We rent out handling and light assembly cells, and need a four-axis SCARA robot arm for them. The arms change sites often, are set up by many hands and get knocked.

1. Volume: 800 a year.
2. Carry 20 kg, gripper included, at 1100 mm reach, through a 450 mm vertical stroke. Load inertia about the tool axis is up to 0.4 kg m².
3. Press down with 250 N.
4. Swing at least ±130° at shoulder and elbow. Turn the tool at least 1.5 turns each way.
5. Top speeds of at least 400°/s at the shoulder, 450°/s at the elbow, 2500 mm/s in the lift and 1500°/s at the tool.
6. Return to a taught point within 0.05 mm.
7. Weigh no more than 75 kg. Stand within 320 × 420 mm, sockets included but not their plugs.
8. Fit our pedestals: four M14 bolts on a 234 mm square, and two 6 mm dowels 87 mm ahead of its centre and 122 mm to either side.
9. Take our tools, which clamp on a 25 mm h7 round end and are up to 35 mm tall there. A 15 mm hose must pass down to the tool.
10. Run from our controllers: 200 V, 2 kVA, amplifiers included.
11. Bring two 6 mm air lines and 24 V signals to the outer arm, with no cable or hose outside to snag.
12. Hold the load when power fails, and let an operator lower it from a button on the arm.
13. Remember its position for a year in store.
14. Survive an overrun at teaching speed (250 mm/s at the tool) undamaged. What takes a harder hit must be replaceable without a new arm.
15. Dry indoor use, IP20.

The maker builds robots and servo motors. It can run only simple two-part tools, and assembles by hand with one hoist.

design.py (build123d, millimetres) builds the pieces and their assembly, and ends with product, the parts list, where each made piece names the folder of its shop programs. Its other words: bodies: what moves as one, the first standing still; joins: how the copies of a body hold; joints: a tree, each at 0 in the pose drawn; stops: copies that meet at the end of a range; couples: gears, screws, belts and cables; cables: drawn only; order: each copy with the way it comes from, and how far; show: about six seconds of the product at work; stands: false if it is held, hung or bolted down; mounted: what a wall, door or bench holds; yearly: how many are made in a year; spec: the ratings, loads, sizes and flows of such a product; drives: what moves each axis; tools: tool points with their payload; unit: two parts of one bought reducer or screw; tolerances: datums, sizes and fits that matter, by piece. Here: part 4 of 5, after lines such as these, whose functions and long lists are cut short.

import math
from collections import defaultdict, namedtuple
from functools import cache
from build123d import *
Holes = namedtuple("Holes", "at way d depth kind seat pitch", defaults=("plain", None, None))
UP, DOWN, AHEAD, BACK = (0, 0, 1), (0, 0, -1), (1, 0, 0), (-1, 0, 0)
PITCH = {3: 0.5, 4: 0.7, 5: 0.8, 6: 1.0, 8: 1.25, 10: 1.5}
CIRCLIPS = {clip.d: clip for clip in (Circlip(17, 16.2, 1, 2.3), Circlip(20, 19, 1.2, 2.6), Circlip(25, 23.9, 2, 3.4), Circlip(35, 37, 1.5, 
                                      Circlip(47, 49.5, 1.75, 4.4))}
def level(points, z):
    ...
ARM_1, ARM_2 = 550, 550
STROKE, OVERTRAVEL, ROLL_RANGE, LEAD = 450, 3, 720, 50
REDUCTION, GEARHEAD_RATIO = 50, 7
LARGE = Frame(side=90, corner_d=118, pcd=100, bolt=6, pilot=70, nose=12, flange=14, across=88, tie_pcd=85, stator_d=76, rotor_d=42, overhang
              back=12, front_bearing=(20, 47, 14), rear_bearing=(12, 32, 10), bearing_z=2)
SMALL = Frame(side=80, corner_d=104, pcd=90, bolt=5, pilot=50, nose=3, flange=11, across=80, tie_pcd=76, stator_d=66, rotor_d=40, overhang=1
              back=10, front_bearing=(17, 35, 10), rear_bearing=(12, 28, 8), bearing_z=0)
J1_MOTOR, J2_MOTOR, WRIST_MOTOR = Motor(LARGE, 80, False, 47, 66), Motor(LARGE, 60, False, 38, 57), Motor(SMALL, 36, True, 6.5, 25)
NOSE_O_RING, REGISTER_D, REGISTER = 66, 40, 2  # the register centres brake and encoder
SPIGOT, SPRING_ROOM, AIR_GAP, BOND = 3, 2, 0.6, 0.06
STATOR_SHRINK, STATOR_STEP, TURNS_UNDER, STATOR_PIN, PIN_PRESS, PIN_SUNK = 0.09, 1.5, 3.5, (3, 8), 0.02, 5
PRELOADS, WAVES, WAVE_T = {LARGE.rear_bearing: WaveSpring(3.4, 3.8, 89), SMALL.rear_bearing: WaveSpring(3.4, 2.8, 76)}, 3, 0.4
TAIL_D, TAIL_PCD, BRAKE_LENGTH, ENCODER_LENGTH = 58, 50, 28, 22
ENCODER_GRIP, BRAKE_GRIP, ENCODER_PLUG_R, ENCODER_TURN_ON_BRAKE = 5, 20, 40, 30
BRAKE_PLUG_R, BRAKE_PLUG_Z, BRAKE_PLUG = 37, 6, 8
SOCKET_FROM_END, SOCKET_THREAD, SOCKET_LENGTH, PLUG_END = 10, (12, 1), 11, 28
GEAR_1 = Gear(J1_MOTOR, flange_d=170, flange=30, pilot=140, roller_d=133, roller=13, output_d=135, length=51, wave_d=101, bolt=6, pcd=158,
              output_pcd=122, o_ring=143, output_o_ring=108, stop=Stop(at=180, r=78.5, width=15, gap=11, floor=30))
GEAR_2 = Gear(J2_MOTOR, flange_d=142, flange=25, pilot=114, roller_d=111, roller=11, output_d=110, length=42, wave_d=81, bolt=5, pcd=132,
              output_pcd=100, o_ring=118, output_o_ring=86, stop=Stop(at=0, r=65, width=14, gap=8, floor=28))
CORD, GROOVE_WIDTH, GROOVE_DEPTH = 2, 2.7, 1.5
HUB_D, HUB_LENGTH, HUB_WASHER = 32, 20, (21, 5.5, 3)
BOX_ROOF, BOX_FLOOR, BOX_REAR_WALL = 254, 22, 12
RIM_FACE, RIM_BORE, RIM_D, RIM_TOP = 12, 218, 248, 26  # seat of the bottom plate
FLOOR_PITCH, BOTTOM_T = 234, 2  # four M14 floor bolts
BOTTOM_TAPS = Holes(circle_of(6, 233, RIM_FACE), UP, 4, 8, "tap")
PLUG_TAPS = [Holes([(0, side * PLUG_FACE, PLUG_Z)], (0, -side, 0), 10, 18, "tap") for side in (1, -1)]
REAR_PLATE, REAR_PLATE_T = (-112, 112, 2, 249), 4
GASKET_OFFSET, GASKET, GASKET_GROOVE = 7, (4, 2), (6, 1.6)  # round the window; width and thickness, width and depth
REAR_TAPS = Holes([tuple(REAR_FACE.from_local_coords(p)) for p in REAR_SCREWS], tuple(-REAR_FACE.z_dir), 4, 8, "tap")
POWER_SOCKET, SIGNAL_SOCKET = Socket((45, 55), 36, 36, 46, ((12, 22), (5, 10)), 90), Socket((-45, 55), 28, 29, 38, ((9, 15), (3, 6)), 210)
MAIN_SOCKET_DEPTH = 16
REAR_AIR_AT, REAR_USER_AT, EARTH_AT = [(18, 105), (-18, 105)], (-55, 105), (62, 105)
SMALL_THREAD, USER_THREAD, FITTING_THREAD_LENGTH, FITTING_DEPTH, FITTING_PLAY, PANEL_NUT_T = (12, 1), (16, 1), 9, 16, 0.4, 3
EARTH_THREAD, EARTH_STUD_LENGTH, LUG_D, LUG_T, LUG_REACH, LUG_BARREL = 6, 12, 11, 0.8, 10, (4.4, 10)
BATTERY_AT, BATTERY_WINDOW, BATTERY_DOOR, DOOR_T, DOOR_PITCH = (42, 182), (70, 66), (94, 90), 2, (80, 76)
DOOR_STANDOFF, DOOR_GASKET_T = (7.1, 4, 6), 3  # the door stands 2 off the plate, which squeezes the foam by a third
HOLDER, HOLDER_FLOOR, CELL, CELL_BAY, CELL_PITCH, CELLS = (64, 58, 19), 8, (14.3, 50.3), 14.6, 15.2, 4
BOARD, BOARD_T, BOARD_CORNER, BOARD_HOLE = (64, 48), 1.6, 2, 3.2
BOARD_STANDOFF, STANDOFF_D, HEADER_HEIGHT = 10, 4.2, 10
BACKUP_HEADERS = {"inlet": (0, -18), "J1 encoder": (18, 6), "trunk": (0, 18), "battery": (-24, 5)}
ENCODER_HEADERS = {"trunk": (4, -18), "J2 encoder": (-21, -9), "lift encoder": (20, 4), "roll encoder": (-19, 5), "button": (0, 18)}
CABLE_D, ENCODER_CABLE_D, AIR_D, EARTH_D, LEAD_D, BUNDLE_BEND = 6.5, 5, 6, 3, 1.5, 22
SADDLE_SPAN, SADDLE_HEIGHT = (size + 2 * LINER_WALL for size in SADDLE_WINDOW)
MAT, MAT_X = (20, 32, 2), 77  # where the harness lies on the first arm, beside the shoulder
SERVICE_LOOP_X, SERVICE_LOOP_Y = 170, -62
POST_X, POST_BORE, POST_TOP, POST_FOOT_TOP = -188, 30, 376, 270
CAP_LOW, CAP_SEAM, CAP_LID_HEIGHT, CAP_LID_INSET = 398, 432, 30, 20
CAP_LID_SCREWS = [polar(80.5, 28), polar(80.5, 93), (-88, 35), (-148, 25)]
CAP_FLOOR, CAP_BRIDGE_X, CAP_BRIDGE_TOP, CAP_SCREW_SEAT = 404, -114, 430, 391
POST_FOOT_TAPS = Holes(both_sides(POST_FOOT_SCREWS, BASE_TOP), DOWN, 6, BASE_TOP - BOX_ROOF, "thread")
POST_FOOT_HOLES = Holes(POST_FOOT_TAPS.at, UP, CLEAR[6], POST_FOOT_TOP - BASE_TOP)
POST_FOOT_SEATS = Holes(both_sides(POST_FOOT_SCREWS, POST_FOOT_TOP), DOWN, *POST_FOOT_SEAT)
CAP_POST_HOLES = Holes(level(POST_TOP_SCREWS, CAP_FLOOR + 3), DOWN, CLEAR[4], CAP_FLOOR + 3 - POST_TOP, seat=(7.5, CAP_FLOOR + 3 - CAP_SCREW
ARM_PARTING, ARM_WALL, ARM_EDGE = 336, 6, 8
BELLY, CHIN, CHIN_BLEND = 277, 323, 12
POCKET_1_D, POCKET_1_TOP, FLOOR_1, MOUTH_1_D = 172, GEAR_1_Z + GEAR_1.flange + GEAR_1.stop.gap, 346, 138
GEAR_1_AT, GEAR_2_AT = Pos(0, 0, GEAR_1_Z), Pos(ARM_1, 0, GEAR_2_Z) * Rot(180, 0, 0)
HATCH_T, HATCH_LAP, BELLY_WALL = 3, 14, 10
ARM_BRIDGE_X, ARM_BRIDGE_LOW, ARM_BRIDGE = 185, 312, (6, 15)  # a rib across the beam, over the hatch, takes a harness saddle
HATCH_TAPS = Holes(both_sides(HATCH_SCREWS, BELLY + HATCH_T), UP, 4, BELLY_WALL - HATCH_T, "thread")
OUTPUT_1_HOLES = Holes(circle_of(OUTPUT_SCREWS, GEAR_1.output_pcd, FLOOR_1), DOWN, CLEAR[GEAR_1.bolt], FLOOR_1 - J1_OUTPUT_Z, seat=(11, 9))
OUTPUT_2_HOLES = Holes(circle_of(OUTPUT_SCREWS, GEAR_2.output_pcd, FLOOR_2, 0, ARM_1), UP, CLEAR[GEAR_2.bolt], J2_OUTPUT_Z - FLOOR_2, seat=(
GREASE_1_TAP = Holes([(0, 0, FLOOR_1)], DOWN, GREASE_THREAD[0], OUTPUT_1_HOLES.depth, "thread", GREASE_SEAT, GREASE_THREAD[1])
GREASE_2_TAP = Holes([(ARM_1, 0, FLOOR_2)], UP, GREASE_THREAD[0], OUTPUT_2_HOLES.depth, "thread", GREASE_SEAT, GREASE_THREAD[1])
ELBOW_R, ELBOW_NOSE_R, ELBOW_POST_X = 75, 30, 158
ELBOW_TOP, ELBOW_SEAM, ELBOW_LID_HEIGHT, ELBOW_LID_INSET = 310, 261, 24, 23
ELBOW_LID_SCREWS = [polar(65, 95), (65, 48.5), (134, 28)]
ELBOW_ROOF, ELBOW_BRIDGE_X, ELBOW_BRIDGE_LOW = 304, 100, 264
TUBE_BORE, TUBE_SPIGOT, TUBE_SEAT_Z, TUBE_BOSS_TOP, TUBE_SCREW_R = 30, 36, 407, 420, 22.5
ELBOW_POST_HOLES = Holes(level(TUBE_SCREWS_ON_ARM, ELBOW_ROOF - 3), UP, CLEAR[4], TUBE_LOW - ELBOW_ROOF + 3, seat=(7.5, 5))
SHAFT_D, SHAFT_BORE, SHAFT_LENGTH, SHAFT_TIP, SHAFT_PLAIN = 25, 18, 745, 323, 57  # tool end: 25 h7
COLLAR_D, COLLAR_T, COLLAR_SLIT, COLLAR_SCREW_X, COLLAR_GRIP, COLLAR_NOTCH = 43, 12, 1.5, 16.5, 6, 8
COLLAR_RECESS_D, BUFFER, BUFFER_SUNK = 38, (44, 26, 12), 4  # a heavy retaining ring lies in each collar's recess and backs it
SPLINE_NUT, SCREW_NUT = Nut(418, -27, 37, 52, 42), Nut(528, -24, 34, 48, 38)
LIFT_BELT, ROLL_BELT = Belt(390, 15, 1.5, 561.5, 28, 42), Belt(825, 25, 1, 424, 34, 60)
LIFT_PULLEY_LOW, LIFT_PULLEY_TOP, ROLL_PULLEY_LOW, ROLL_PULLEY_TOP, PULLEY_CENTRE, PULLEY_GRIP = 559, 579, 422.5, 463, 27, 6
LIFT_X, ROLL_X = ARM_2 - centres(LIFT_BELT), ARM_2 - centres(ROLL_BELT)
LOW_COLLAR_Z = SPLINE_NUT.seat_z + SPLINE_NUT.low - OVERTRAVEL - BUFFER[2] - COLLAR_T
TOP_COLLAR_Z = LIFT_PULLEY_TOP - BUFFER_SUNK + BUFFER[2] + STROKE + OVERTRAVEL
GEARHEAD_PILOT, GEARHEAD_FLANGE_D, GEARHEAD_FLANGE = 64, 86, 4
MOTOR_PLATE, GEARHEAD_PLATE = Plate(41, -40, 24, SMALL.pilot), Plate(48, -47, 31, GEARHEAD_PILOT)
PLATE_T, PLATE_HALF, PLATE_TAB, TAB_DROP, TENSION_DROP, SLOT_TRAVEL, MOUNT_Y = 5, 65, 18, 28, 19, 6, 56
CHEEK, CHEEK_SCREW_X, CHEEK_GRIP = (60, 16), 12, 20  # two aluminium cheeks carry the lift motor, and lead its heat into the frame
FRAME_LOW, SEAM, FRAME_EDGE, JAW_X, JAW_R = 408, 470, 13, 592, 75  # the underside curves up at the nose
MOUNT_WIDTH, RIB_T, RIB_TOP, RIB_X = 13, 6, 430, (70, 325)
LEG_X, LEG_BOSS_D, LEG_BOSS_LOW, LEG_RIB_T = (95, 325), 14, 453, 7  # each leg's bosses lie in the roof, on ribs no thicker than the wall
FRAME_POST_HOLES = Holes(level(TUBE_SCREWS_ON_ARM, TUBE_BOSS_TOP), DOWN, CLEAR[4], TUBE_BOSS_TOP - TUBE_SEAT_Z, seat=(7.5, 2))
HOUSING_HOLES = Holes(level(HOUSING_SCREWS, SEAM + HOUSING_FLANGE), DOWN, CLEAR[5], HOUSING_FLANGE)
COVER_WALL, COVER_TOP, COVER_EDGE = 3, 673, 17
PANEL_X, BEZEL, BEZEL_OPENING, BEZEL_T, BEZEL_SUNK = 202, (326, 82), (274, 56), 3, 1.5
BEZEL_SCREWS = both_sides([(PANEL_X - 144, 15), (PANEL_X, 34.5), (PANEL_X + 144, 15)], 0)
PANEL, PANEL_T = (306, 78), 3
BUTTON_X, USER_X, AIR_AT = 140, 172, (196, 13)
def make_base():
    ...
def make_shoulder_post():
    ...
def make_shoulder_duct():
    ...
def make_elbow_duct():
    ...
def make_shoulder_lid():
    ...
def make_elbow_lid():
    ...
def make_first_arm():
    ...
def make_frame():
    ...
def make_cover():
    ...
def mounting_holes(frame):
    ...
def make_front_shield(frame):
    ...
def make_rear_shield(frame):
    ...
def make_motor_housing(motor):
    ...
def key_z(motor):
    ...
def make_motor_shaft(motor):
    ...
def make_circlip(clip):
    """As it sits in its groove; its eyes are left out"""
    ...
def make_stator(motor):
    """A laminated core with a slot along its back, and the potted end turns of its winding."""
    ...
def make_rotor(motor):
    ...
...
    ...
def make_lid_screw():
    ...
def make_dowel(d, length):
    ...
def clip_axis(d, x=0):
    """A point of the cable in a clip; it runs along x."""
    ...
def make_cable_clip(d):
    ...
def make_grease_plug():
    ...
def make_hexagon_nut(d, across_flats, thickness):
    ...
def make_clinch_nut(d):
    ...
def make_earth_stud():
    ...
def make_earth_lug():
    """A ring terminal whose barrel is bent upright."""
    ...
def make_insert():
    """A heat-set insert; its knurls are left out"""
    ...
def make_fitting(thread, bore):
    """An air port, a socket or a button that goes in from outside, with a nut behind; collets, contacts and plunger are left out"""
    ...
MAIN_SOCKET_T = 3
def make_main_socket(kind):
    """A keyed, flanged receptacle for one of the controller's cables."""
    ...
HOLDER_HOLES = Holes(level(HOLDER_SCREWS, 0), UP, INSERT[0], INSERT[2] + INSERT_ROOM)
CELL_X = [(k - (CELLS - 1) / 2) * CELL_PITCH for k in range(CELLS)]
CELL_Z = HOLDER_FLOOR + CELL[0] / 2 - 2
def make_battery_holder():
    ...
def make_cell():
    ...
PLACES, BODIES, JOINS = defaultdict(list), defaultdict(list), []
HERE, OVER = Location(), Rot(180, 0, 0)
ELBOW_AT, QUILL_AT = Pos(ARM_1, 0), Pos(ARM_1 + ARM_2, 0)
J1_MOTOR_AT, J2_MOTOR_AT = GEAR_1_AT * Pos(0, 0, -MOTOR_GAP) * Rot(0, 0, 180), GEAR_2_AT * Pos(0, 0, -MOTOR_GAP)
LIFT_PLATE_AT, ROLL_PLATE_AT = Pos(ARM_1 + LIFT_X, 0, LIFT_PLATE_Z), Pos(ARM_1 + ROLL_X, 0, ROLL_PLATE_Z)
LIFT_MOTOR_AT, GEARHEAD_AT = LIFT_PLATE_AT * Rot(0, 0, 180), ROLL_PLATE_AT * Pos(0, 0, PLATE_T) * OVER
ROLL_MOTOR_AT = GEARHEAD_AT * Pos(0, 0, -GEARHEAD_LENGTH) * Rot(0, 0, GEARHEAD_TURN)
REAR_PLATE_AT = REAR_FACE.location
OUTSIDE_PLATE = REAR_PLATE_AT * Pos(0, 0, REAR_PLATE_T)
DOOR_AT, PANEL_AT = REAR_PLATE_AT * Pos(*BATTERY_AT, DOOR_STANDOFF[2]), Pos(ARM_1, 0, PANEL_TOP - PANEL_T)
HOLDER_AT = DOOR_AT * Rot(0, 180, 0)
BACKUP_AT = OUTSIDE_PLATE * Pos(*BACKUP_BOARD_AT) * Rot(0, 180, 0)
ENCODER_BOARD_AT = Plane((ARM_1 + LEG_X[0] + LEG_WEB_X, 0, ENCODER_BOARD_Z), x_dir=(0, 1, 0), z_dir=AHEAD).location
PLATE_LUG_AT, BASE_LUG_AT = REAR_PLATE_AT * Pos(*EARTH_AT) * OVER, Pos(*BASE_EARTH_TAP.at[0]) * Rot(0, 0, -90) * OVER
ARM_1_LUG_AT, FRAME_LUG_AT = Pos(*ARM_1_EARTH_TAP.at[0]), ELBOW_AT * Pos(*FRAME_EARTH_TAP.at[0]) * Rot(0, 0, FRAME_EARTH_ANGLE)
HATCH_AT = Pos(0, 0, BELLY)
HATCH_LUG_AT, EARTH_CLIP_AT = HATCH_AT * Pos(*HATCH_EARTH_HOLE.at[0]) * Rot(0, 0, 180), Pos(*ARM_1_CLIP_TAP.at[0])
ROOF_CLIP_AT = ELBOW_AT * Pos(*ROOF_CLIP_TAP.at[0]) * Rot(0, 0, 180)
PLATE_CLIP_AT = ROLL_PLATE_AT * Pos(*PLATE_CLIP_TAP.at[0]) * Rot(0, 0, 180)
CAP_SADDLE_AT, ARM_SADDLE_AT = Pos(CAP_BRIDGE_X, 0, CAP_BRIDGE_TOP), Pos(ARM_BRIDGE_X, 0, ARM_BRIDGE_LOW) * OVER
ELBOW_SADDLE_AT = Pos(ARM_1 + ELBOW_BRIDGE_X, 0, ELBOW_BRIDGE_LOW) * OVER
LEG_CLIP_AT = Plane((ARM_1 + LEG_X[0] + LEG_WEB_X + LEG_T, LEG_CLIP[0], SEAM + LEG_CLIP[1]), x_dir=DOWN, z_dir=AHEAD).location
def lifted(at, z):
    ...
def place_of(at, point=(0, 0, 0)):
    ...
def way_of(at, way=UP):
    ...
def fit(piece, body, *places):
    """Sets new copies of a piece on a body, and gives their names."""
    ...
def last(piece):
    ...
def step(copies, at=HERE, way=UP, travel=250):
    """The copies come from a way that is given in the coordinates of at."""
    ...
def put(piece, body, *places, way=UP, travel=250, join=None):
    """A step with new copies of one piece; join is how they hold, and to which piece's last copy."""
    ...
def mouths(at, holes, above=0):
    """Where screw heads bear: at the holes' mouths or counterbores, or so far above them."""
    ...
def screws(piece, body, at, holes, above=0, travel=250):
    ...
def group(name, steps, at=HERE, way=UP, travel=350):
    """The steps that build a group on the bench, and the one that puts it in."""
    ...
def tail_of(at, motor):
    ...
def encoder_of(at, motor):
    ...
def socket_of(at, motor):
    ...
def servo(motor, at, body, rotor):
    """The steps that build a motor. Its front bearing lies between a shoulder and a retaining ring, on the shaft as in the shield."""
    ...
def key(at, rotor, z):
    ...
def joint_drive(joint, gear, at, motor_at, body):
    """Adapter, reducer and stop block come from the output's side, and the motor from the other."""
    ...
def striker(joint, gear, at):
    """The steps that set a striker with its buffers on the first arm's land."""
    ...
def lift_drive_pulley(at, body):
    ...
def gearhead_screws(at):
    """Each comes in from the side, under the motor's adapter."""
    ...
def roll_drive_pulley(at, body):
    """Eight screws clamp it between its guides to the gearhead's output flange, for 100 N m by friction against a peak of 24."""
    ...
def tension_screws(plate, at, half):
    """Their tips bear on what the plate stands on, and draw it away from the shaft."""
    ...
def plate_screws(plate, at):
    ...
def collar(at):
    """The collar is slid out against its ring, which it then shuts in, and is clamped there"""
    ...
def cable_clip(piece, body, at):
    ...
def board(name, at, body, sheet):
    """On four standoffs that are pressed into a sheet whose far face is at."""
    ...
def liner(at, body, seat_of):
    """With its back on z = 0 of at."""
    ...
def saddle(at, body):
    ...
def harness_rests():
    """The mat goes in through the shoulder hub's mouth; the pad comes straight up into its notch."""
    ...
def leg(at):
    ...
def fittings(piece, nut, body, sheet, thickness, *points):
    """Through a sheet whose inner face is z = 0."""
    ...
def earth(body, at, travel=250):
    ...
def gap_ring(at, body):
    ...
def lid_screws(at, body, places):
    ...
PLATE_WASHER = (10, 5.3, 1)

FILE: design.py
# Cap screws are of class 12.9. At 4.6 N m a stop collar holds three times the lift's peak force and the payload; its ring holds 40 kN.
SCREWS = {
    "Tie screw, thread lock": "ISO4762 M4x16", "Brake screw, thread lock": "ISO4762 M3x25", "Encoder screw, thread lock": "ISO4762 M3x10",
    "Encoder hub screw, thread lock": "ISO4762 M3x8", "Shaft end screw, thread lock": "ISO4762 M5x12",
    "Large motor screw, thread lock": "ISO4762 M6x25",
    "J1 flange screw, thread lock": "ISO4762 M6x50", "J1 stop screw, thread lock": "ISO4762 M6x55", "J1 output screw, thread lock": "ISO4762 M6x25",
    "J2 flange screw, thread lock": "ISO4762 M5x45", "J2 stop screw, thread lock": "ISO4762 M5x50", "J2 output screw, thread lock": "ISO4762 M5x25",
    "J1 striker screw, thread lock": "ISO10642 M6x12", "J2 striker screw, thread lock": "ISO10642 M5x12",
    "Side plug": "ISO7380 M10x16", "Cheek screw, thread lock": "ISO4762 M5x30", "Connector plate screw, thread lock": "ISO4762 M4x10",
    "Nut flange screw, thread lock": "ISO4762 M4x16", "Nut pulley screw, thread lock": "ISO4762 M5x16",
    "Nut housing screw, thread lock": "ISO4762 M5x20",
    "Drive screw, thread lock": "ISO4762 M5x16", "Roll motor screw, thread lock": "ISO4762 M5x20",
    "Gearhead screw, thread lock": "ISO4762 M4x10", "Roll pulley screw, thread lock": "ISO7380 M5x35",
    "Plate screw, thread lock": "ISO4762 M5x16", "Tension screw": "ISO4762 M4x25", "Collar screw, thread lock": "ISO4762 M4x16",
    "Post foot screw, thread lock": "ISO7380 M6x16",
    "Shoulder duct screw, thread lock": "ISO4762 M4x25", "Elbow post screw, thread lock": "ISO4762 M4x20", "Ring screw, thread lock": "ISO10642 M3x8",
    "Sheet screw, thread lock": "ISO7380 M4x8", "Long sheet screw, thread lock": "ISO7380 M4x10", "Board screw, thread lock": "ISO7380 M3x6",
    "Holder screw": "ISO7380 M3x6", "Earth screw": "ISO7380 M6x10", "Bezel screw, nylon patch": "ISO10642 M3x12"}
BASE, LINK, ARM = "base", "first arm", "second arm"
SUNK = GROOVE_DEPTH / 2

# The shoulder: its reducer comes from above, its motor from below.
ORDER = [put("Base", BASE, HERE), *(screws("Side plug", BASE, HERE, taps) for taps in PLUG_TAPS),
         *earth(BASE, BASE_LUG_AT, 100)]
ORDER += joint_drive("J1", GEAR_1, GEAR_1_AT, J1_MOTOR_AT, BASE)
ORDER += group("first arm", [
    put("First arm", LINK, HERE), *striker("J1", GEAR_1, GEAR_1_AT), *striker("J2", GEAR_2, GEAR_2_AT), liner(ARM_SADDLE_AT, LINK, "First arm"),
    *harness_rests()])
ORDER += [screws("J1 output screw, thread lock", LINK, HERE, OUTPUT_1_HOLES),
          screws("Grease plug", LINK, HERE, GREASE_1_TAP), *earth(LINK, ARM_1_LUG_AT), *cable_clip("Earth wire clip", LINK, EARTH_CLIP_AT)]

# The second arm is built on the bench: elbow drive, spline nut, roll drive, screw nut and shaft, lift drive, panel.
BENCH = [put("Second arm frame", ARM, ELBOW_AT), *joint_drive("J2", GEAR_2, GEAR_2_AT, J2_MOTOR_AT, ARM)]
BENCH += [*cable_clip("Encoder cable clip", ARM, ROOF_CLIP_AT),
          put("Elbow post", ARM, Pos(ARM_1 + ELBOW_POST_X, 0), way=DOWN), screws("Elbow post screw, thread lock", ARM, ELBOW_AT, FRAME_POST_HOLES),
          *earth(ARM, FRAME_LUG_AT)]

SPLINE_AT, SCREW_AT = lifted(QUILL_AT, SPLINE_NUT.seat_z), lifted(QUILL_AT, SCREW_NUT.seat_z)
BENCH += [step(fit("Spline nut bearing", ARM, SPLINE_AT) + fit("Spline nut", "spline nut", SPLINE_AT)),
          screws("Nut flange screw, thread lock", ARM, SPLINE_AT, NUT_HOLES),
          put("Roll pulley", "spline nut", QUILL_AT),
          screws("Nut pulley screw, thread lock", "spline nut", QUILL_AT, nut_pulley_holes(SPLINE_NUT, ROLL_PULLEY_TOP))]
BENCH += group("roll drive", [
    put("Gearhead plate", ARM, ROLL_PLATE_AT), *tension_screws(GEARHEAD_PLATE, ROLL_PLATE_AT, GEARHEAD_PLATE.slot_x + MOUNT_WIDTH / 2),
    *cable_clip("Motor cable clip", ARM, PLATE_CLIP_AT),
    step(fit("Gearhead case", ARM, GEARHEAD_AT) + fit("Gearhead carrier", "roll output",
                                                      GEARHEAD_AT) + fit("Gearhead sun", "roll rotor", ROLL_MOTOR_AT)),
    *gearhead_screws(GEARHEAD_AT), *roll_drive_pulley(GEARHEAD_AT, "roll output"),
    *group("roll motor", servo(WRIST_MOTOR, ROLL_MOTOR_AT, ARM, "roll rotor") + [key(ROLL_MOTOR_AT, "roll rotor", key_z(WRIST_MOTOR))]),
    screws("Roll motor screw, thread lock", ARM, ROLL_MOTOR_AT, mounting_holes(SMALL))])
# The belts are endless: each is looped over its pulleys while its motor plate is slid forward
BENCH += [{"put": fit("Roll belt", ARM, lifted(QUILL_AT, ROLL_BELT.low)), "in_place": "threaded"}, *plate_screws(GEARHEAD_PLATE, ROLL_PLATE_AT),
          put("Nut housing", ARM, QUILL_AT), screws("Nut housing screw, thread lock", ARM, QUILL_AT, HOUSING_HOLES),
          step(fit("Screw nut bearing", ARM, SCREW_AT) + fit("Screw nut", "screw nut", SCREW_AT)
               + fit("Ball screw spline shaft", "shaft", lifted(QUILL_AT, SHAFT_TIP)), travel=350),
          screws("Nut flange screw, thread lock", ARM, SCREW_AT, NUT_HOLES, travel=600), put("Lift pulley", "screw nut", QUILL_AT, travel=600),
          screws("Nut pulley screw, thread lock", "screw nut", QUILL_AT, nut_pulley_holes(SCREW_NUT, LIFT_PULLEY_TOP), travel=600),
          put("Buffer", "screw nut", lifted(QUILL_AT, LIFT_PULLEY_TOP - BUFFER_SUNK), travel=600, join=("glue", "Lift pulley")),
          *collar(lifted(QUILL_AT, TOP_COLLAR_Z)), put("Buffer", "shaft", lifted(QUILL_AT, LOW_COLLAR_Z + COLLAR_T), way=DOWN),
          *collar(lifted(QUILL_AT, LOW_COLLAR_Z + COLLAR_T) * OVER)]
JOINS += [[last("Buffer"), last("Stop collar"), "glue"]]
for cheek_at in (Pos(ARM_1 + LIFT_X, side * MOUNT_Y, SEAM) for side in (1, -1)):
    BENCH += [put("Lift cheek", ARM, cheek_at), screws("Cheek screw, thread lock", ARM, cheek_at, CHEEK_HOLES)]
BENCH += group("lift drive", [
    put("Motor plate", ARM, LIFT_PLATE_AT), *tension_screws(MOTOR_PLATE, LIFT_PLATE_AT, CHEEK[0] / 2),
    *group("lift motor", servo(WRIST_MOTOR, LIFT_MOTOR_AT, ARM, "lift rotor"), way=DOWN),
    screws("Drive screw, thread lock", ARM, LIFT_MOTOR_AT, mounting_holes(SMALL)),
    *lift_drive_pulley(LIFT_MOTOR_AT, "lift rotor")])
BENCH += [{"put": fit("Lift belt", ARM, lifted(QUILL_AT, LIFT_BELT.low)), "in_place": "threaded"}, *plate_screws(MOTOR_PLATE, LIFT_PLATE_AT)]

REAR_LEG_AT, FRONT_LEG_AT = (Pos(ARM_1 + x, 0, SEAM) for x in LEG_X)
BENCH += group("rear leg", [*leg(REAR_LEG_AT), put("Clinch nut", ARM, *mouths(REAR_LEG_AT, LEG_CLIP_HOLE), join=("press", "Panel leg")),
                            *board("Encoder board", ENCODER_BOARD_AT, ARM, "Panel leg"), *cable_clip("Encoder cable clip", ARM, LEG_CLIP_AT)])
BENCH += group("front leg", leg(FRONT_LEG_AT))
BENCH += [put("Sheet screw, thread lock", ARM, *mouths(REAR_LEG_AT, LEG_FOOT_HOLES), *mouths(FRONT_LEG_AT, LEG_FOOT_HOLES))]
BENCH += group("top panel", [
    put("Top panel", ARM, PANEL_AT), put("Small clinch nut", ARM, *mouths(PANEL_AT, BEZEL_NUT_HOLES), join=("press", "Top panel")),
    *fittings("Air fitting", "Small panel nut", ARM, PANEL_AT, PANEL_T, *PANEL_AIR_AT),
    *fittings("User socket", "Panel nut", ARM, PANEL_AT, PANEL_T, PANEL_USER_AT),
    *fittings("Brake release button", "Small panel nut", ARM, PANEL_AT, PANEL_T, BUTTON_AT)])
BENCH += [put("Sheet screw, thread lock", ARM, *(PANEL_AT * Pos(*point) for point in PANEL_SCREWS))]
ORDER += group("second arm", BENCH)
ORDER += [screws("J2 output screw, thread lock", LINK, HERE, OUTPUT_2_HOLES), screws("Grease plug", LINK, HERE, GREASE_2_TAP)]

# Ducts, saddles and covers. The harness is threaded once both ducts stand, and laid into the three open liners; with J1 and J2 at 0,
# the saddles are then screwed over it, the first arm's through the hatch, before any cover goes on.
ELBOW_LID_AT, SHOULDER_LID_AT = lifted(ELBOW_AT, ELBOW_SEAM) * OVER, Pos(0, 0, CAP_SEAM)
ORDER += group("elbow duct", [put("Elbow duct", ARM, ELBOW_AT), *gap_ring(lifted(ELBOW_AT, ELBOW_TOP), ARM),
                              liner(ELBOW_SADDLE_AT, ARM, "Elbow duct")], way=DOWN)
ORDER += [screws("Elbow post screw, thread lock", ARM, ELBOW_AT, ELBOW_POST_HOLES), put("Shoulder post", BASE, HERE),
          screws("Post foot screw, thread lock", BASE, HERE, POST_FOOT_TAPS, POST_FOOT_HOLES.depth - POST_FOOT_SEATS.depth)]
ORDER += group("shoulder duct", [put("Shoulder duct", BASE, HERE), *gap_ring(Pos(0, 0, CAP_LOW) * OVER, BASE),
                                 liner(CAP_SADDLE_AT, BASE, "Shoulder duct")])
ORDER += [screws("Shoulder duct screw, thread lock", BASE, HERE, CAP_POST_HOLES),
          *saddle(CAP_SADDLE_AT, BASE), *saddle(ARM_SADDLE_AT, LINK), *saddle(ELBOW_SADDLE_AT, ARM)]
# The earth wire runs on through the cover's lug.
ORDER += group("underside cover", [
    put("Underside cover", LINK, HATCH_AT), put("Earth stud", LINK, lifted(HATCH_LUG_AT, -HATCH_T), way=DOWN, join=("press", "Underside cover")),
    put("Earth lug", LINK, HATCH_LUG_AT), put("Earth nut", LINK, lifted(HATCH_LUG_AT, LUG_T))], way=DOWN, travel=100)
ORDER += [screws("Long sheet screw, thread lock", LINK, HERE, HATCH_TAPS, HATCH_T),
          put("Shoulder lid", BASE, SHOULDER_LID_AT), lid_screws(SHOULDER_LID_AT, BASE, CAP_LID_SCREWS),
          put("Elbow lid", ARM, ELBOW_LID_AT), lid_screws(ELBOW_LID_AT, ARM, ELBOW_LID_SCREWS),
          put("Gasket", BASE, lifted(REAR_PLATE_AT, -GASKET_GROOVE[1]))]
DOOR_POSTS = mouths(REAR_PLATE_AT, DOOR_STANDOFF_HOLES, -REAR_PLATE_T)
ORDER += group("connector plate", [
    put("Connector plate", BASE, REAR_PLATE_AT), put("Door standoff", BASE, *DOOR_POSTS, way=DOWN, join=("press", "Connector plate")),
    put("Earth stud", BASE, lifted(PLATE_LUG_AT, -REAR_PLATE_T), way=DOWN, join=("press", "Connector plate")),
    *board("Backup board", BACKUP_AT, BASE, "Connector plate"),
    put("Power socket", BASE, OUTSIDE_PLATE * Pos(*POWER_SOCKET.at)), put("Signal socket", BASE, OUTSIDE_PLATE * Pos(*SIGNAL_SOCKET.at)),
    screws("Sheet screw, thread lock", BASE, REAR_PLATE_AT, MAIN_SOCKET_TAPS, MAIN_SOCKET_T),
    *fittings("Air fitting", "Small panel nut", BASE, REAR_PLATE_AT, REAR_PLATE_T, *REAR_AIR_AT),
    *fittings("User socket", "Panel nut", BASE, REAR_PLATE_AT, REAR_PLATE_T, REAR_USER_AT),
    put("Earth lug", BASE, PLATE_LUG_AT), put("Earth nut", BASE, lifted(PLATE_LUG_AT, LUG_T))], REAR_PLATE_AT)
ORDER += [screws("Connector plate screw, thread lock", BASE, HERE, REAR_TAPS, REAR_PLATE_T)]
CELL_PLACES = [HOLDER_AT * Pos(x, 0, CELL_Z) * Rot(90 * (-1) ** k, 0, 0) * Pos(0, 0, -CELL[1] / 2) for k, x in enumerate(CELL_X)]
ORDER += group("battery door", [
    put("Battery door", BASE, DOOR_AT), put("Door gasket", BASE, HOLDER_AT, join=("glue", "Battery door")),
    *group("battery holder", [put("Battery holder", BASE, HOLDER_AT),
                              put("Holder insert", BASE, *mouths(HOLDER_AT, HOLDER_HOLES), join=("press", "Battery holder"))], HOLDER_AT),
    screws("Holder screw", BASE, HOLDER_AT, HOLDER_HOLES, DOOR_T),
    {**put("Backup cell", BASE, *CELL_PLACES, join=("snap", "Battery holder")), "from": way_of(HOLDER_AT)}], DOOR_AT)
ORDER += [put("Sheet screw, thread lock", BASE, *(lifted(post, DOOR_STANDOFF[2] + DOOR_T) for post in DOOR_POSTS)),
          put("Bottom plate", BASE, Pos(0, 0, RIM_FACE - BOTTOM_T), way=DOWN), screws("Sheet screw, thread lock", BASE, HERE, BOTTOM_TAPS, BOTTOM_T),
          put("Cover", ARM, ELBOW_AT, travel=650), put("Bezel", ARM, Pos(ARM_1, 0, COVER_TOP - BEZEL_SUNK)),
          screws("Bezel screw, nylon patch", ARM, PANEL_AT, Holes(level(BEZEL_SCREWS, PANEL_T), DOWN, 3, PANEL_T), COVER_WALL + BEZEL_T)]


# ================================================================ harness


def laid(d, finish, *stations, radius=None):
    """A cable through stations (body, point, radius or None), with a bend at each inner one; one without a body is free to move."""
    points = [Vector(*point) for _, point, _ in stations]
    ways = [(b - a).normalized() for a, b in zip(points, points[1:])]
    through = [(stations[0][0], points[0], ways[0])]
    for (body, _, bend), point, before, after in zip(stations[1:], points[1:], ways, ways[1:]):
        leg = (bend or radius or 3.5 * d) * math.tan(math.radians(before.get_angle(after)) / 2)
        through += [(body, point - before * leg, before), (body, point + after * leg, after)] if leg > 0.2 else [(body, point, after)]
    through += [(stations[-1][0], points[-1], ways[-1])]
    return {"d": d, "finish": finish,
            "through": [[body, [round(v, 2) for v in point], [round(v, 4) for v in way]] for body, point, way in through if body]}


def on(body, *points, radius=None):
    return [(body, point, radius) for point in points]


def in_arm(*points):
    """Stations in the second arm, measured from the elbow."""
    return on(ARM, *((ARM_1 + x, y, z) for x, y, z in points))


def leaving(body, at, point, way, run):
    """A cable's end at a point of a piece, and the place of its first bend."""
    return on(body, place_of(at, point), place_of(at, Vector(point) + Vector(way) * run))

def power_end(body, at, motor, run):
    return leaving(body, socket_of(at, motor), (0, 0, PLUG_END), UP, run)


def encoder_end(body, at, motor, run):
    return leaving(body, encoder_of(at, motor), (ENCODER_PLUG_R, 0, ENCODER_LENGTH / 2), AHEAD, run)


def header_end(body, at, header, run, pole=0):
    return leaving(body, at, (header[0] + pole, header[1], BOARD_STANDOFF + BOARD_T + HEADER_HEIGHT), UP, run)


def socket_end(centre, offset, run):
    return leaving(BASE, OUTSIDE_PLATE, (centre[0] + offset[0], centre[1] + offset[1], -MAIN_SOCKET_DEPTH), DOWN, run)


def panel_end(x, y, run):
    return leaving(ARM, PANEL_AT, (x, y, PANEL_T - FITTING_DEPTH), DOWN, run)


def lug_end(body, at, wire, run):
    return leaving(body, at, (LUG_REACH, wire, LUG_BARREL[1]), UP, run)


def motor_leads(body, at, motor):
    """The three phases from the winding to the socket, and the pair from the brake's plug to the motor's cable."""
    socket, wall = socket_of(at, motor), (motor.frame.across - motor.frame.stator_d) / 2
    leads = [laid(LEAD_D, colour, *on(body, place_of(socket, (0, y, -wall - TURNS_UNDER)), place_of(socket, (0, y, -5)))) for colour, y in PHASES]
    for colour, pole in POLES * motor.brake:
        tail, out = tail_of(at, motor), motor.frame.across / 2 + PLUG_END + 4
        leads += [laid(LEAD_D, colour, *on(body, *(place_of(tail, (x, pole, BRAKE_PLUG_Z)) for x in (BRAKE_PLUG_R, BRAKE_PLUG_R + 12)),
                                          place_of(tail, (out, pole, CABLE_D / 2 - motor.frame.back - SOCKET_FROM_END))))]
    return leads


def down_the_axis(x, top, low, above, below):
    """Two quarter circles that meet on a joint's axis. The joint's swing leaves their length and radius as they are, and only twists them."""
    r = (top - low) / 2
    leg = r * math.tan(math.pi / 8)
    corners = (above, x - r + leg, top), (None, x, low + r + leg), (None, x, low + r - leg), (below, x + r - leg, low)
    return [(body, (along, 0, z), r - ROW) for body, along, z in corners]


# The bundle's middle: up the shoulder post, down the axis of J1 into the first arm, along it, down the axis of J2 and up the elbow post.
# The twist spreads from saddle to saddle, over 370 mm at J1 and 515 mm at J2; there every line is of loose, fine cores in a greased sleeve.
ROW, PITCH_ACROSS, BEAM_BEND = 2.9, 6.5, 40
LYING = MAT[2] + ROW + CABLE_D / 2
CAP_RUN, BEAM_RUN, ELBOW_RUN = CAP_BRIDGE_TOP + SADDLE_HEIGHT / 2, ARM_BRIDGE_LOW - SADDLE_HEIGHT / 2, ELBOW_BRIDGE_LOW - SADDLE_HEIGHT / 2
HUB_RUN, NECK_RUN = FLOOR_1 + LYING, CHIN + ARM_WALL + LYING
TO_SHOULDER = on(BASE, (POST_X, 0, BOX_ROOF - 16), (POST_X, 0, CAP_RUN)) + down_the_axis(0, CAP_RUN, HUB_RUN, BASE, LINK)
TO_SADDLE = on(LINK, (102, 0, HUB_RUN), (ARM_BRIDGE_X - 25, 0, BEAM_RUN), radius=BEAM_BEND)
TO_ELBOW = [*on(LINK, (ARM_BRIDGE_X + 45, 0, BEAM_RUN), (385, 0, NECK_RUN), radius=BEAM_BEND), *down_the_axis(ARM_1, NECK_RUN, ELBOW_RUN, LINK, ARM),
            *in_arm((ELBOW_POST_X, 0, ELBOW_RUN), (ELBOW_POST_X, 0, TUBE_BOSS_TOP + 20))]
BUNDLE = TO_SHOULDER + TO_SADDLE + TO_ELBOW


def lane(row, across):
    """One line's stations in the bundle, which lies in two rows."""
    points, side = [Vector(*point) for _, point, _ in BUNDLE], Vector(0, 1)
    ways = [(b - a).normalized() for a, b in zip(points, points[1:])]
    stations = []
    for (body, _, radius), point, before, after in zip(BUNDLE, points, ways[:1] + ways, ways + ways[-1:]):
        aside, mitre = side * across * PITCH_ACROSS + before.cross(side) * row * ROW, before + after
        stations.append((body, tuple(point + aside - before * (aside.dot(mitre) / before.dot(mitre))), radius))
    return stations


def through_arm(d, finish, start, row, across, end):
    return laid(d, finish, *start, *lane(row, across), *end, radius=BUNDLE_BEND)


def clipped(body, at, d, *places):
    """Stations on the line through a clip."""
    return on(body, *(place_of(at, clip_axis(d, x)) for x in places))


BLACK, GREEN, BLUE, GREEN_YELLOW = "black rubber", "#2f7d3b plastic", "#3a7bd5 plastic", "#9bbf2f plastic"
EARTH_LANE = lane(1, -1.75)
EARTH_IN_SADDLE = EARTH_LANE[-len(TO_ELBOW) - 1][1][1:]
POLES, PHASES = [("red plastic", -1), ("black plastic", 1)], [("red plastic", -2), ("white plastic", 0), ("black plastic", 2)]
CABLES = [
    *motor_leads(BASE, J1_MOTOR_AT, J1_MOTOR), *motor_leads(ARM, J2_MOTOR_AT, J2_MOTOR),
    *motor_leads(ARM, LIFT_MOTOR_AT, WRIST_MOTOR), *motor_leads(ARM, ROLL_MOTOR_AT, WRIST_MOTOR),
    laid(CABLE_D, BLACK, *socket_end(POWER_SOCKET.at, (7, -8), 50), *power_end(BASE, J1_MOTOR_AT, J1_MOTOR, 25)[::-1]),
    through_arm(CABLE_D, BLACK, socket_end(POWER_SOCKET.at, (-7, -5), 50) + on(BASE, (-172, -8, 125), (POST_X - ROW, 0, 200)), 1, 0,
                power_end(ARM, J2_MOTOR_AT, J2_MOTOR, 83)[::-1]),
    through_arm(CABLE_D, BLACK, socket_end(POWER_SOCKET.at, (-5, 7), 30) + on(BASE, (-150, -20, 125), (-160, 10, 185)), -1, 1.5,
                in_arm((166, 30, 492)) + clipped(ARM, PLATE_CLIP_AT, CABLE_D, 55, -26) + in_arm((326, 12, 489))
                + power_end(ARM, LIFT_MOTOR_AT, WRIST_MOTOR, 25)[::-1]),
    through_arm(CABLE_D, BLACK, socket_end(POWER_SOCKET.at, (7, 7), 26) + on(BASE, (-180, -50, 150)), -1, -1.5,
                in_arm((176, -68, 525)) + power_end(ARM, ROLL_MOTOR_AT, WRIST_MOTOR, 28)[::-1]),
    through_arm(CABLE_D, GREEN, header_end(BASE, BACKUP_AT, BACKUP_HEADERS["trunk"],
                                           26) + on(BASE, (-172, 72, 160), (POST_X - ROW - 4, PITCH_ACROSS, 160)), 1, 1,
                header_end(ARM, ENCODER_BOARD_AT, ENCODER_HEADERS["trunk"], 25.5)[::-1]),
    through_arm(CABLE_D, "grey plastic", socket_end(REAR_USER_AT, (0, 0), 30) + on(BASE, (-178, 5, 125), (POST_X - ROW, -PITCH_ACROSS, 175)), 1, -1,
                in_arm((ELBOW_POST_X - ROW, -PITCH_ACROSS, 570)) + panel_end(USER_X, 0, 20)[::-1]),
    *(through_arm(AIR_D, BLUE, socket_end(at, (0, 0), 24), -1, side / 2,
                  in_arm((ELBOW_POST_X + ROW, side * PITCH_ACROSS / 2, 545)) + panel_end(AIR_AT[0], side * AIR_AT[1], 25)[::-1])
      for at, side in zip(REAR_AIR_AT, (-1, 1))),
    laid(CABLE_D, GREEN, *socket_end(SIGNAL_SOCKET.at, (0, 0), 50), *header_end(BASE, BACKUP_AT, BACKUP_HEADERS["inlet"], 46)[::-1]),
    laid(ENCODER_CABLE_D, GREEN, *header_end(BASE, BACKUP_AT, BACKUP_HEADERS["J1 encoder"], 60), *encoder_end(BASE, J1_MOTOR_AT, J1_MOTOR, 60)[::-1]),
    laid(ENCODER_CABLE_D, GREEN, *encoder_end(ARM, J2_MOTOR_AT, J2_MOTOR, 25), *in_arm((80, -60, 585), (150, -60, 601)),
         *header_end(ARM, ENCODER_BOARD_AT, ENCODER_HEADERS["J2 encoder"], 20)[::-1]),
    laid(ENCODER_CABLE_D, GREEN, *encoder_end(ARM, LIFT_MOTOR_AT, WRIST_MOTOR, 15), *clipped(ARM, ROOF_CLIP_AT, ENCODER_CABLE_D, -25, 14),
         *in_arm((335, 24, 500), (295, 48, 497), (190, 48, 497), (140, 54, 480)), *clipped(ARM, LEG_CLIP_AT, ENCODER_CABLE_D, 24, -18),
         *in_arm((154, 20, 578)), *header_end(ARM, ENCODER_BOARD_AT, ENCODER_HEADERS["lift encoder"], 24)[::-1], radius=15),
    laid(ENCODER_CABLE_D, GREEN, *encoder_end(ARM, ROLL_MOTOR_AT, WRIST_MOTOR, 20),
         *header_end(ARM, ENCODER_BOARD_AT, ENCODER_HEADERS["roll encoder"], 25)[::-1], radius=15),
    *(laid(LEAD_D, colour, panel_end(BUTTON_X, pole, 0)[0], *header_end(ARM, ENCODER_BOARD_AT, ENCODER_HEADERS["button"], 10.4, pole)[::-1])
      for colour, pole in POLES),
    *(laid(LEAD_D, colour, *leaving(BASE, HOLDER_AT, (HOLDER[0] / 2, -20 - 2 * pole, 12), AHEAD, 12), *on(BASE, (-190, 22 + 2 * pole, 175)),
           *header_end(BASE, BACKUP_AT, BACKUP_HEADERS["battery"], 12, pole)[::-1]) for colour, pole in POLES),
    laid(EARTH_D, GREEN_YELLOW, *socket_end(POWER_SOCKET.at, (14, 0), 20), *lug_end(BASE, PLATE_LUG_AT, 1, 22)[::-1]),
    laid(EARTH_D, GREEN_YELLOW, *lug_end(BASE, PLATE_LUG_AT, -1, 14), *on(BASE, (-186, -66, 200)), *lug_end(BASE, BASE_LUG_AT, 1, 22)[::-1]),
    laid(EARTH_D, GREEN_YELLOW, *lug_end(BASE, BASE_LUG_AT, -1, 14), *on(BASE, (POST_X - ROW, EARTH_LANE[0][1][1], 230)),
         *EARTH_LANE[1:len(TO_SHOULDER) - 1], *clipped(LINK, EARTH_CLIP_AT, EARTH_D, -20, 20), *on(LINK, (62, -26, 376)),
         *lug_end(LINK, ARM_1_LUG_AT, 1, 22)[::-1]),
    laid(EARTH_D, GREEN_YELLOW, *lug_end(LINK, ARM_1_LUG_AT, -1, 12),
         *on(LINK, *((x, SERVICE_LOOP_Y, z) for x, z in ((SERVICE_LOOP_X, 368), (SERVICE_LOOP_X, 342), (120, 342), (120, 320)))),
         *lug_end(LINK, HATCH_LUG_AT, -1, 30)[::-1]),
    laid(EARTH_D, GREEN_YELLOW, *lug_end(LINK, HATCH_LUG_AT, 1, BEAM_RUN + ROW - BELLY - HATCH_T - LUG_BARREL[1]),
         *on(LINK, *((x, SERVICE_LOOP_Y, EARTH_IN_SADDLE[1]) for x in (138, SERVICE_LOOP_X)), (SERVICE_LOOP_X, *EARTH_IN_SADDLE)),
         *EARTH_LANE[-len(TO_ELBOW):], *lug_end(ARM, FRAME_LUG_AT, 0, 12)[::-1]),
]


# ================================================================ the product


def made(folder, material, finish):
    return {"folder": folder, "material": material, "finish": finish}


def bought(name, finish, grams, **more):
    return {"bought": name, "finish": finish, "grams": grams, **more}


def threads(holes):
    return [{"male": False, "d": holes.d, "pitch": PITCH[holes.d], "from": place_of(HERE, mouth),
             "to": place_of(HERE, Vector(mouth) + Vector(holes.way) * holes.depth)}
            for mouth in holes.at]


def male(d, pitch, length):
    return [{"male": True, "d": d, "pitch": pitch, "from": [0, 0, 0], "to": [0, 0, -length]}]


def panel_nut(thread, grams):
    d, pitch = thread
    return bought(f"flat panel nut M{d} x {pitch}, toothed", "nickel", grams,
                  threads=[{"male": False, "d": d, "pitch": pitch, "from": [0, 0, PANEL_NUT_T], "to": [0, 0, 0]}])


def preload_spring(bearing):
    spring = PRELOADS[bearing]
    return bought(f"wave spring for a {bearing[1]} mm bearing, {WAVES} waves, {WAVE_T} x {spring.wall}, free height {spring.free}, "
                  f"{spring.force} N at {SPRING_ROOM} mm", "steel", round(0.022 * bearing[1] * spring.wall * WAVE_T, 1),
                  material="spring steel", flexible=True)


def pilot(d, x, z):
    """A bore that centres a reducer or a nut."""
    return {"at": [x, 0, z], "d": d, "size": "H7"}


def hinge(name, parent, child, at, z, swing=None):
    return {"name": name, "type": "hinge", "on": parent, "moves": child, "at": [*place_of(at)[:2], z], "axis": UP,
            **({"range": [-swing, swing]} if swing else {})}


# The castings are A356-T6: the foundry solution-treats and ages them before they are machined
CAST, BAR, EXTRUSION, SHEET_ALUMINIUM = "aluminium A356", "aluminium 6061-T6", "aluminium 6063-T6", "aluminium 5052-H32"
SHEET, PLATE, STEEL, RUBBER = "steel DC01", "mild steel S235", "steel C45", "rubber NBR"
URETHANE = "rubber"  # polyurethane rubber of 95 Shore A
YELLOW_PAINT, YELLOW_PLASTIC, BLACK_PAINT, GREY_PAINT = "#f5d400 paint", "#f5d400 plastic", "black paint", "grey paint"
ZINC, BLACKED = "zinc steel", "blackened steel"
J1_KIT, J2_KIT, WRIST_KIT = (f"frameless servo motor, stator and rotor, 200 V {watts} W" for watts in (1000, 750, 600))
J1_REDUCER, J2_REDUCER = (f"strain wave reducer, hat type, size {size}, ratio {REDUCTION}, with Oldham hub and crossed roller bearing "
                          f"for {tilt} N m of tilt" for size, tilt in ((40, 849), (32, 580)))
BRAKE, ENCODER = "spring-applied brake 24 V 10 W, 3.5 N m", "absolute multi-turn encoder 5 V, battery-backed, with temperature alarm"
MOTOR_CONNECTOR = "keyed M12 power socket with plug, 630 V 16 A"
GEARHEAD = f"planetary gearbox with output flange, {GEARHEAD_PILOT} mm frame, ratio {GEARHEAD_RATIO}, 37 N m, 2400 N radial"
BALL_SCREW = f"ball screw {SHAFT_D} x {LEAD} with spline grooves and rotary nut for 3360 rpm"
BALL_SPLINE = f"rotary ball spline nut {SHAFT_D} with support bearing"

if __name__ == "__main__":
    assembly = Compound(children=[
        *[at * make_base() for at in PLACES["Base"]],  # Base
        *[at * make_shoulder_post() for at in PLACES["Shoulder post"]],  # Shoulder post
        *[at * make_shoulder_duct() for at in PLACES["Shoulder duct"]],  # Shoulder duct
        *[at * make_shoulder_lid() for at in PLACES["Shoulder lid"]],  # Shoulder lid
        *[at * make_first_arm() for at in PLACES["First arm"]],  # First arm
        *[at * make_hatch() for at in PLACES["Underside cover"]],  # Underside cover
        *[at * make_elbow_duct() for at in PLACES["Elbow duct"]],  # Elbow duct
        *[at * make_elbow_lid() for at in PLACES["Elbow lid"]],  # Elbow lid
        *[at * make_elbow_post() for at in PLACES["Elbow post"]],  # Elbow post
        *[at * make_gap_ring() for at in PLACES["Gap ring"]],  # Gap ring
        *[at * make_frame() for at in PLACES["Second arm frame"]],  # Second arm frame
        *[at * make_cover() for at in PLACES["Cover"]],  # Cover
        *[at * make_panel() for at in PLACES["Top panel"]],  # Top panel
        *[at * make_bezel() for at in PLACES["Bezel"]],  # Bezel
        *[at * make_panel_leg() for at in PLACES["Panel leg"]],  # Panel leg
        *[at * make_saddle() for at in PLACES["Harness saddle"]],  # Harness saddle
        *[at * make_liner() for at in PLACES["Saddle liner"]],  # Saddle liner
        *[at * make_mat() for at in PLACES["Harness mat"]],  # Harness mat
        *[at * make_harness_pad() for at in PLACES["Harness pad"]],  # Harness pad
        *[at * make_bottom_plate() for at in PLACES["Bottom plate"]],  # Bottom plate
        *[at * make_connector_plate() for at in PLACES["Connector plate"]],  # Connector plate
        *[at * make_gasket() for at in PLACES["Gasket"]],  # Gasket
        *[at * make_battery_door() for at in PLACES["Battery door"]],  # Battery door
        *[at * make_door_gasket() for at in PLACES["Door gasket"]],  # Door gasket
        *[at * make_board() for at in PLACES["Backup board"]],  # Backup board
        *[at * make_board() for at in PLACES["Encoder board"]],  # Encoder board
        *[at * make_front_shield(LARGE) for at in PLACES["Large front shield"]],  # Large front shield
        *[at * make_rear_shield(LARGE) for at in PLACES["Large rear shield"]],  # Large rear shield
        *[at * make_front_shield(SMALL) for at in PLACES["Small front shield"]],  # Small front shield
        *[at * make_rear_shield(SMALL) for at in PLACES["Small rear shield"]],  # Small rear shield
        *[at * make_motor_housing(J1_MOTOR) for at in PLACES["J1 motor housing"]],  # J1 motor housing
        *[at * make_motor_shaft(J1_MOTOR) for at in PLACES["J1 motor shaft"]],  # J1 motor shaft
        *[at * make_motor_housing(J2_MOTOR) for at in PLACES["J2 motor housing"]],  # J2 motor housing
        *[at * make_motor_shaft(J2_MOTOR) for at in PLACES["J2 motor shaft"]],  # J2 motor shaft
        *[at * make_motor_housing(WRIST_MOTOR) for at in PLACES["Wrist motor housing"]],  # Wrist motor housing
        *[at * make_motor_shaft(WRIST_MOTOR) for at in PLACES["Wrist motor shaft"]],  # Wrist motor shaft
        *[at * make_adapter(GEAR_1) for at in PLACES["J1 motor adapter"]],  # J1 motor adapter
        *[at * make_stop_block(GEAR_1) for at in PLACES["J1 stop block"]],  # J1 stop block
        *[at * make_striker(GEAR_1) for at in PLACES["J1 striker"]],  # J1 striker
        *[at * make_adapter(GEAR_2) for at in PLACES["J2 motor adapter"]],  # J2 motor adapter
        *[at * make_stop_block(GEAR_2) for at in PLACES["J2 stop block"]],  # J2 stop block
        *[at * make_striker(GEAR_2) for at in PLACES["J2 striker"]],  # J2 striker
        *[at * make_washer(*HUB_WASHER) for at in PLACES["Hub washer"]],  # Hub washer
        *[at * make_stop_buffer() for at in PLACES["Stop buffer"]],  # Stop buffer
        *[at * make_nut_housing() for at in PLACES["Nut housing"]],  # Nut housing
        *[at * make_motor_plate(MOTOR_PLATE) for at in PLACES["Motor plate"]],  # Motor plate
        *[at * make_motor_plate(GEARHEAD_PLATE) for at in PLACES["Gearhead plate"]],  # Gearhead plate
        *[at * make_cheek() for at in PLACES["Lift cheek"]],  # Lift cheek
        *[at * make_nut_pulley(*LIFT_PULLEY) for at in PLACES["Lift pulley"]],  # Lift pulley
        *[at * make_drive_pulley(LIFT_BELT) for at in PLACES["Lift drive pulley"]],  # Lift drive pulley
        *[at * make_nut_pulley(*ROLL_PULLEY) for at in PLACES["Roll pulley"]],  # Roll pulley
        *[at * make_drive_pulley(ROLL_BELT) for at in PLACES["Roll drive pulley"]],  # Roll drive pulley
        *[at * make_washer(*BELT_GUIDE) for at in PLACES["Belt guide"]],  # Belt guide
        *[at * make_roll_guide() for at in PLACES["Roll belt guide"]],  # Roll belt guide
        *[at * make_washer(*END_PLATE) for at in PLACES["Pulley end plate"]],  # Pulley end plate
        *[at * make_collar() for at in PLACES["Stop collar"]],  # Stop collar
        *[at * make_washer(*BUFFER) for at in PLACES["Buffer"]],  # Buffer
        *[at * make_stator(J1_MOTOR) for at in PLACES["J1 stator"]],  # J1 stator
        *[at * make_rotor(J1_MOTOR) for at in PLACES["J1 rotor"]],  # J1 rotor
        *[at * make_stator(J2_MOTOR) for at in PLACES["J2 stator"]],  # J2 stator
        *[at * make_rotor(J2_MOTOR) for at in PLACES["J2 rotor"]],  # J2 rotor
        *[at * make_stator(WRIST_MOTOR) for at in PLACES["Wrist stator"]],  # Wrist stator
        *[at * make_rotor(WRIST_MOTOR) for at in PLACES["Wrist rotor"]],  # Wrist rotor
        *[at * make_inner_ring(LARGE.front_bearing) for at in PLACES["Bearing 6204 inner ring"]],  # Bearing 6204 inner ring
        *[at * make_outer_ring(LARGE.front_bearing) for at in PLACES["Bearing 6204 outer ring"]],  # Bearing 6204 outer ring
        *[at * make_inner_ring(LARGE.rear_bearing) for at in PLACES["Bearing 6201 inner ring"]],  # Bearing 6201 inner ring
        *[at * make_outer_ring(LARGE.rear_bearing) for at in PLACES["Bearing 6201 outer ring"]],  # Bearing 6201 outer ring
        *[at * make_preload_spring(LARGE.rear_bearing) for at in PLACES["Large preload spring"]],  # Large preload spring
        *[at * make_inner_ring(SMALL.front_bearing) for at in PLACES["Bearing 6003 inner ring"]],  # Bearing 6003 inner ring
        *[at * make_outer_ring(SMALL.front_bearing) for at in PLACES["Bearing 6003 outer ring"]],  # Bearing 6003 outer ring
        *[at * make_inner_ring(SMALL.rear_bearing) for at in PLACES["Bearing 6001 inner ring"]],  # Bearing 6001 inner ring
        *[at * make_outer_ring(SMALL.rear_bearing) for at in PLACES["Bearing 6001 outer ring"]],  # Bearing 6001 outer ring
        *[at * make_preload_spring(SMALL.rear_bearing) for at in PLACES["Small preload spring"]],  # Small preload spring
        *[at * make_brake() for at in PLACES["Brake"]],  # Brake
        *[at * make_brake_disc() for at in PLACES["Brake disc"]],  # Brake disc
        *[at * make_encoder() for at in PLACES["Encoder"]],  # Encoder
        *[at * make_encoder_disc() for at in PLACES["Encoder disc"]],  # Encoder disc
        *[at * make_motor_socket() for at in PLACES["Motor socket"]],  # Motor socket
        *[at * make_motor_plug() for at in PLACES["Motor plug"]],  # Motor plug
        *[at * make_key() for at in PLACES["Key"]],  # Key
        *[at * make_circlip(CIRCLIPS[17]) for at in PLACES["Retaining ring 17"]],  # Retaining ring 17
        *[at * make_circlip(CIRCLIPS[20]) for at in PLACES["Retaining ring 20"]],  # Retaining ring 20
        *[at * make_circlip(CIRCLIPS[25]) for at in PLACES["Retaining ring 25"]],  # Retaining ring 25
        *[at * make_circlip(CIRCLIPS[35]) for at in PLACES["Retaining ring 35"]],  # Retaining ring 35
        *[at * make_circlip(CIRCLIPS[47]) for at in PLACES["Retaining ring 47"]],  # Retaining ring 47
        *[at * make_circular_spline(GEAR_1) for at in PLACES["J1 circular spline"]],  # J1 circular spline
        *[at * make_crossed_rollers(GEAR_1) for at in PLACES["J1 crossed rollers"]],  # J1 crossed rollers
        *[at * make_flexspline(GEAR_1) for at in PLACES["J1 flexspline"]],  # J1 flexspline
        *[at * make_wave_generator(GEAR_1) for at in PLACES["J1 wave generator"]],  # J1 wave generator
        *[at * make_o_ring(GEAR_1.o_ring) for at in PLACES["J1 flange O-ring"]],  # J1 flange O-ring
        *[at * make_circular_spline(GEAR_2) for at in PLACES["J2 circular spline"]],  # J2 circular spline
        *[at * make_crossed_rollers(GEAR_2) for at in PLACES["J2 crossed rollers"]],  # J2 crossed rollers
        *[at * make_flexspline(GEAR_2) for at in PLACES["J2 flexspline"]],  # J2 flexspline
        *[at * make_wave_generator(GEAR_2) for at in PLACES["J2 wave generator"]],  # J2 wave generator
        *[at * make_o_ring(GEAR_2.o_ring) for at in PLACES["J2 flange O-ring"]],  # J2 flange O-ring
        *[at * make_o_ring(GEAR_1.output_o_ring) for at in PLACES["J1 output O-ring"]],  # J1 output O-ring
        *[at * make_o_ring(GEAR_2.output_o_ring) for at in PLACES["J2 output O-ring"]],  # J2 output O-ring
        *[at * make_o_ring(NOSE_O_RING) for at in PLACES["Motor O-ring"]],  # Motor O-ring
        *[at * make_lip_seal() for at in PLACES["Lip seal"]],  # Lip seal
        *[at * make_dowel(*STATOR_PIN) for at in PLACES["Stator pin"]],  # Stator pin
        *[at * make_grease_plug() for at in PLACES["Grease plug"]],  # Grease plug
        *[at * make_quill() for at in PLACES["Ball screw spline shaft"]],  # Ball screw spline shaft
        *[at * make_nut(SCREW_NUT) for at in PLACES["Screw nut"]],  # Screw nut
        *[at * make_nut_ring() for at in PLACES["Screw nut bearing"]],  # Screw nut bearing
        *[at * make_nut(SPLINE_NUT) for at in PLACES["Spline nut"]],  # Spline nut
        *[at * make_nut_ring() for at in PLACES["Spline nut bearing"]],  # Spline nut bearing
        *[at * make_gearhead_case() for at in PLACES["Gearhead case"]],  # Gearhead case

        *[at * make_gearhead_carrier() for at in PLACES["Gearhead carrier"]],  # Gearhead carrier
        *[at * make_gearhead_sun() for at in PLACES["Gearhead sun"]],  # Gearhead sun
        *[at * make_belt(LIFT_BELT) for at in PLACES["Lift belt"]],  # Lift belt
        *[at * make_belt(ROLL_BELT) for at in PLACES["Roll belt"]],  # Roll belt
        *[at * make_lid_screw() for at in PLACES["Lid screw with spring washer"]],  # Lid screw with spring washer
        *[at * make_washer(*PLATE_WASHER) for at in PLACES["Plate washer"]],  # Plate washer
        *[at * make_washer(STANDOFF_D, 3, BOARD_STANDOFF) for at in PLACES["Standoff"]],  # Standoff
        *[at * make_washer(*DOOR_STANDOFF) for at in PLACES["Door standoff"]],  # Door standoff
        *[at * make_clinch_nut(4) for at in PLACES["Clinch nut"]],  # Clinch nut
        *[at * make_clinch_nut(3) for at in PLACES["Small clinch nut"]],  # Small clinch nut
        *[at * make_hexagon_nut(4, 7, 2) for at in PLACES["Tension lock nut"]],  # Tension lock nut
        *[at * make_earth_stud() for at in PLACES["Earth stud"]],  # Earth stud
        *[at * make_hexagon_nut(EARTH_THREAD, 10, 5.2) for at in PLACES["Earth nut"]],  # Earth nut
        *[at * make_earth_lug() for at in PLACES["Earth lug"]],  # Earth lug
        *[at * make_grommet() for at in PLACES["Grommet"]],  # Grommet
        *[at * make_cable_clip(CABLE_D) for at in PLACES["Motor cable clip"]],  # Motor cable clip
        *[at * make_cable_clip(ENCODER_CABLE_D) for at in PLACES["Encoder cable clip"]],  # Encoder cable clip
        *[at * make_cable_clip(EARTH_D) for at in PLACES["Earth wire clip"]],  # Earth wire clip
        *[at * make_insert() for at in PLACES["Holder insert"]],  # Holder insert
        *[at * make_screw(SCREWS["Holder screw"]) for at in PLACES["Holder screw"]],  # Holder screw
        *[at * make_fitting(SMALL_THREAD, 4) for at in PLACES["Air fitting"]],  # Air fitting
        *[at * make_fitting(USER_THREAD, 11) for at in PLACES["User socket"]],  # User socket
        *[at * make_fitting(SMALL_THREAD, 0) for at in PLACES["Brake release button"]],  # Brake release button
        *[at * make_hexagon_nut(SMALL_THREAD[0], 15, PANEL_NUT_T) for at in PLACES["Small panel nut"]],  # Small panel nut
        *[at * make_hexagon_nut(USER_THREAD[0], 19, PANEL_NUT_T) for at in PLACES["Panel nut"]],  # Panel nut
        *[at * make_main_socket(POWER_SOCKET) for at in PLACES["Power socket"]],  # Power socket
        *[at * make_main_socket(SIGNAL_SOCKET) for at in PLACES["Signal socket"]],  # Signal socket
        *[at * make_battery_holder() for at in PLACES["Battery holder"]],  # Battery holder
        *[at * make_cell() for at in PLACES["Backup cell"]],  # Backup cell
        *[at * make_screw(SCREWS["Tie screw, thread lock"]) for at in PLACES["Tie screw, thread lock"]],  # Tie screw, thread lock
        *[at * make_screw(SCREWS["Brake screw, thread lock"]) for at in PLACES["Brake screw, thread lock"]],  # Brake screw, thread lock
        *[at * make_screw(SCREWS["Encoder screw, thread lock"]) for at in PLACES["Encoder screw, thread lock"]],  # Encoder screw, thread lock
        *[at * make_screw(SCREWS["Encoder hub screw, thread lock"])
          for at in PLACES["Encoder hub screw, thread lock"]],  # Encoder hub screw, thread lock
        *[at * make_screw(SCREWS["Shaft end screw, thread lock"]) for at in PLACES["Shaft end screw, thread lock"]],  # Shaft end screw, thread lock
        *[at * make_screw(SCREWS["Large motor screw, thread lock"])
          for at in PLACES["Large motor screw, thread lock"]],  # Large motor screw, thread lock
        *[at * make_screw(SCREWS["J1 flange screw, thread lock"]) for at in PLACES["J1 flange screw, thread lock"]],  # J1 flange screw, thread lock
        *[at * make_screw(SCREWS["J1 stop screw, thread lock"]) for at in PLACES["J1 stop screw, thread lock"]],  # J1 stop screw, thread lock
        *[at * make_screw(SCREWS["J2 flange screw, thread lock"]) for at in PLACES["J2 flange screw, thread lock"]],  # J2 flange screw, thread lock
        *[at * make_screw(SCREWS["J2 stop screw, thread lock"]) for at in PLACES["J2 stop screw, thread lock"]],  # J2 stop screw, thread lock
        *[at * make_screw(SCREWS["J1 striker screw, thread lock"])
          for at in PLACES["J1 striker screw, thread lock"]],  # J1 striker screw, thread lock
        *[at * make_screw(SCREWS["J2 striker screw, thread lock"])
          for at in PLACES["J2 striker screw, thread lock"]],  # J2 striker screw, thread lock
        *[at * make_screw(SCREWS["J1 output screw, thread lock"]) for at in PLACES["J1 output screw, thread lock"]],  # J1 output screw, thread lock
        *[at * make_screw(SCREWS["J2 output screw, thread lock"]) for at in PLACES["J2 output screw, thread lock"]],  # J2 output screw, thread lock
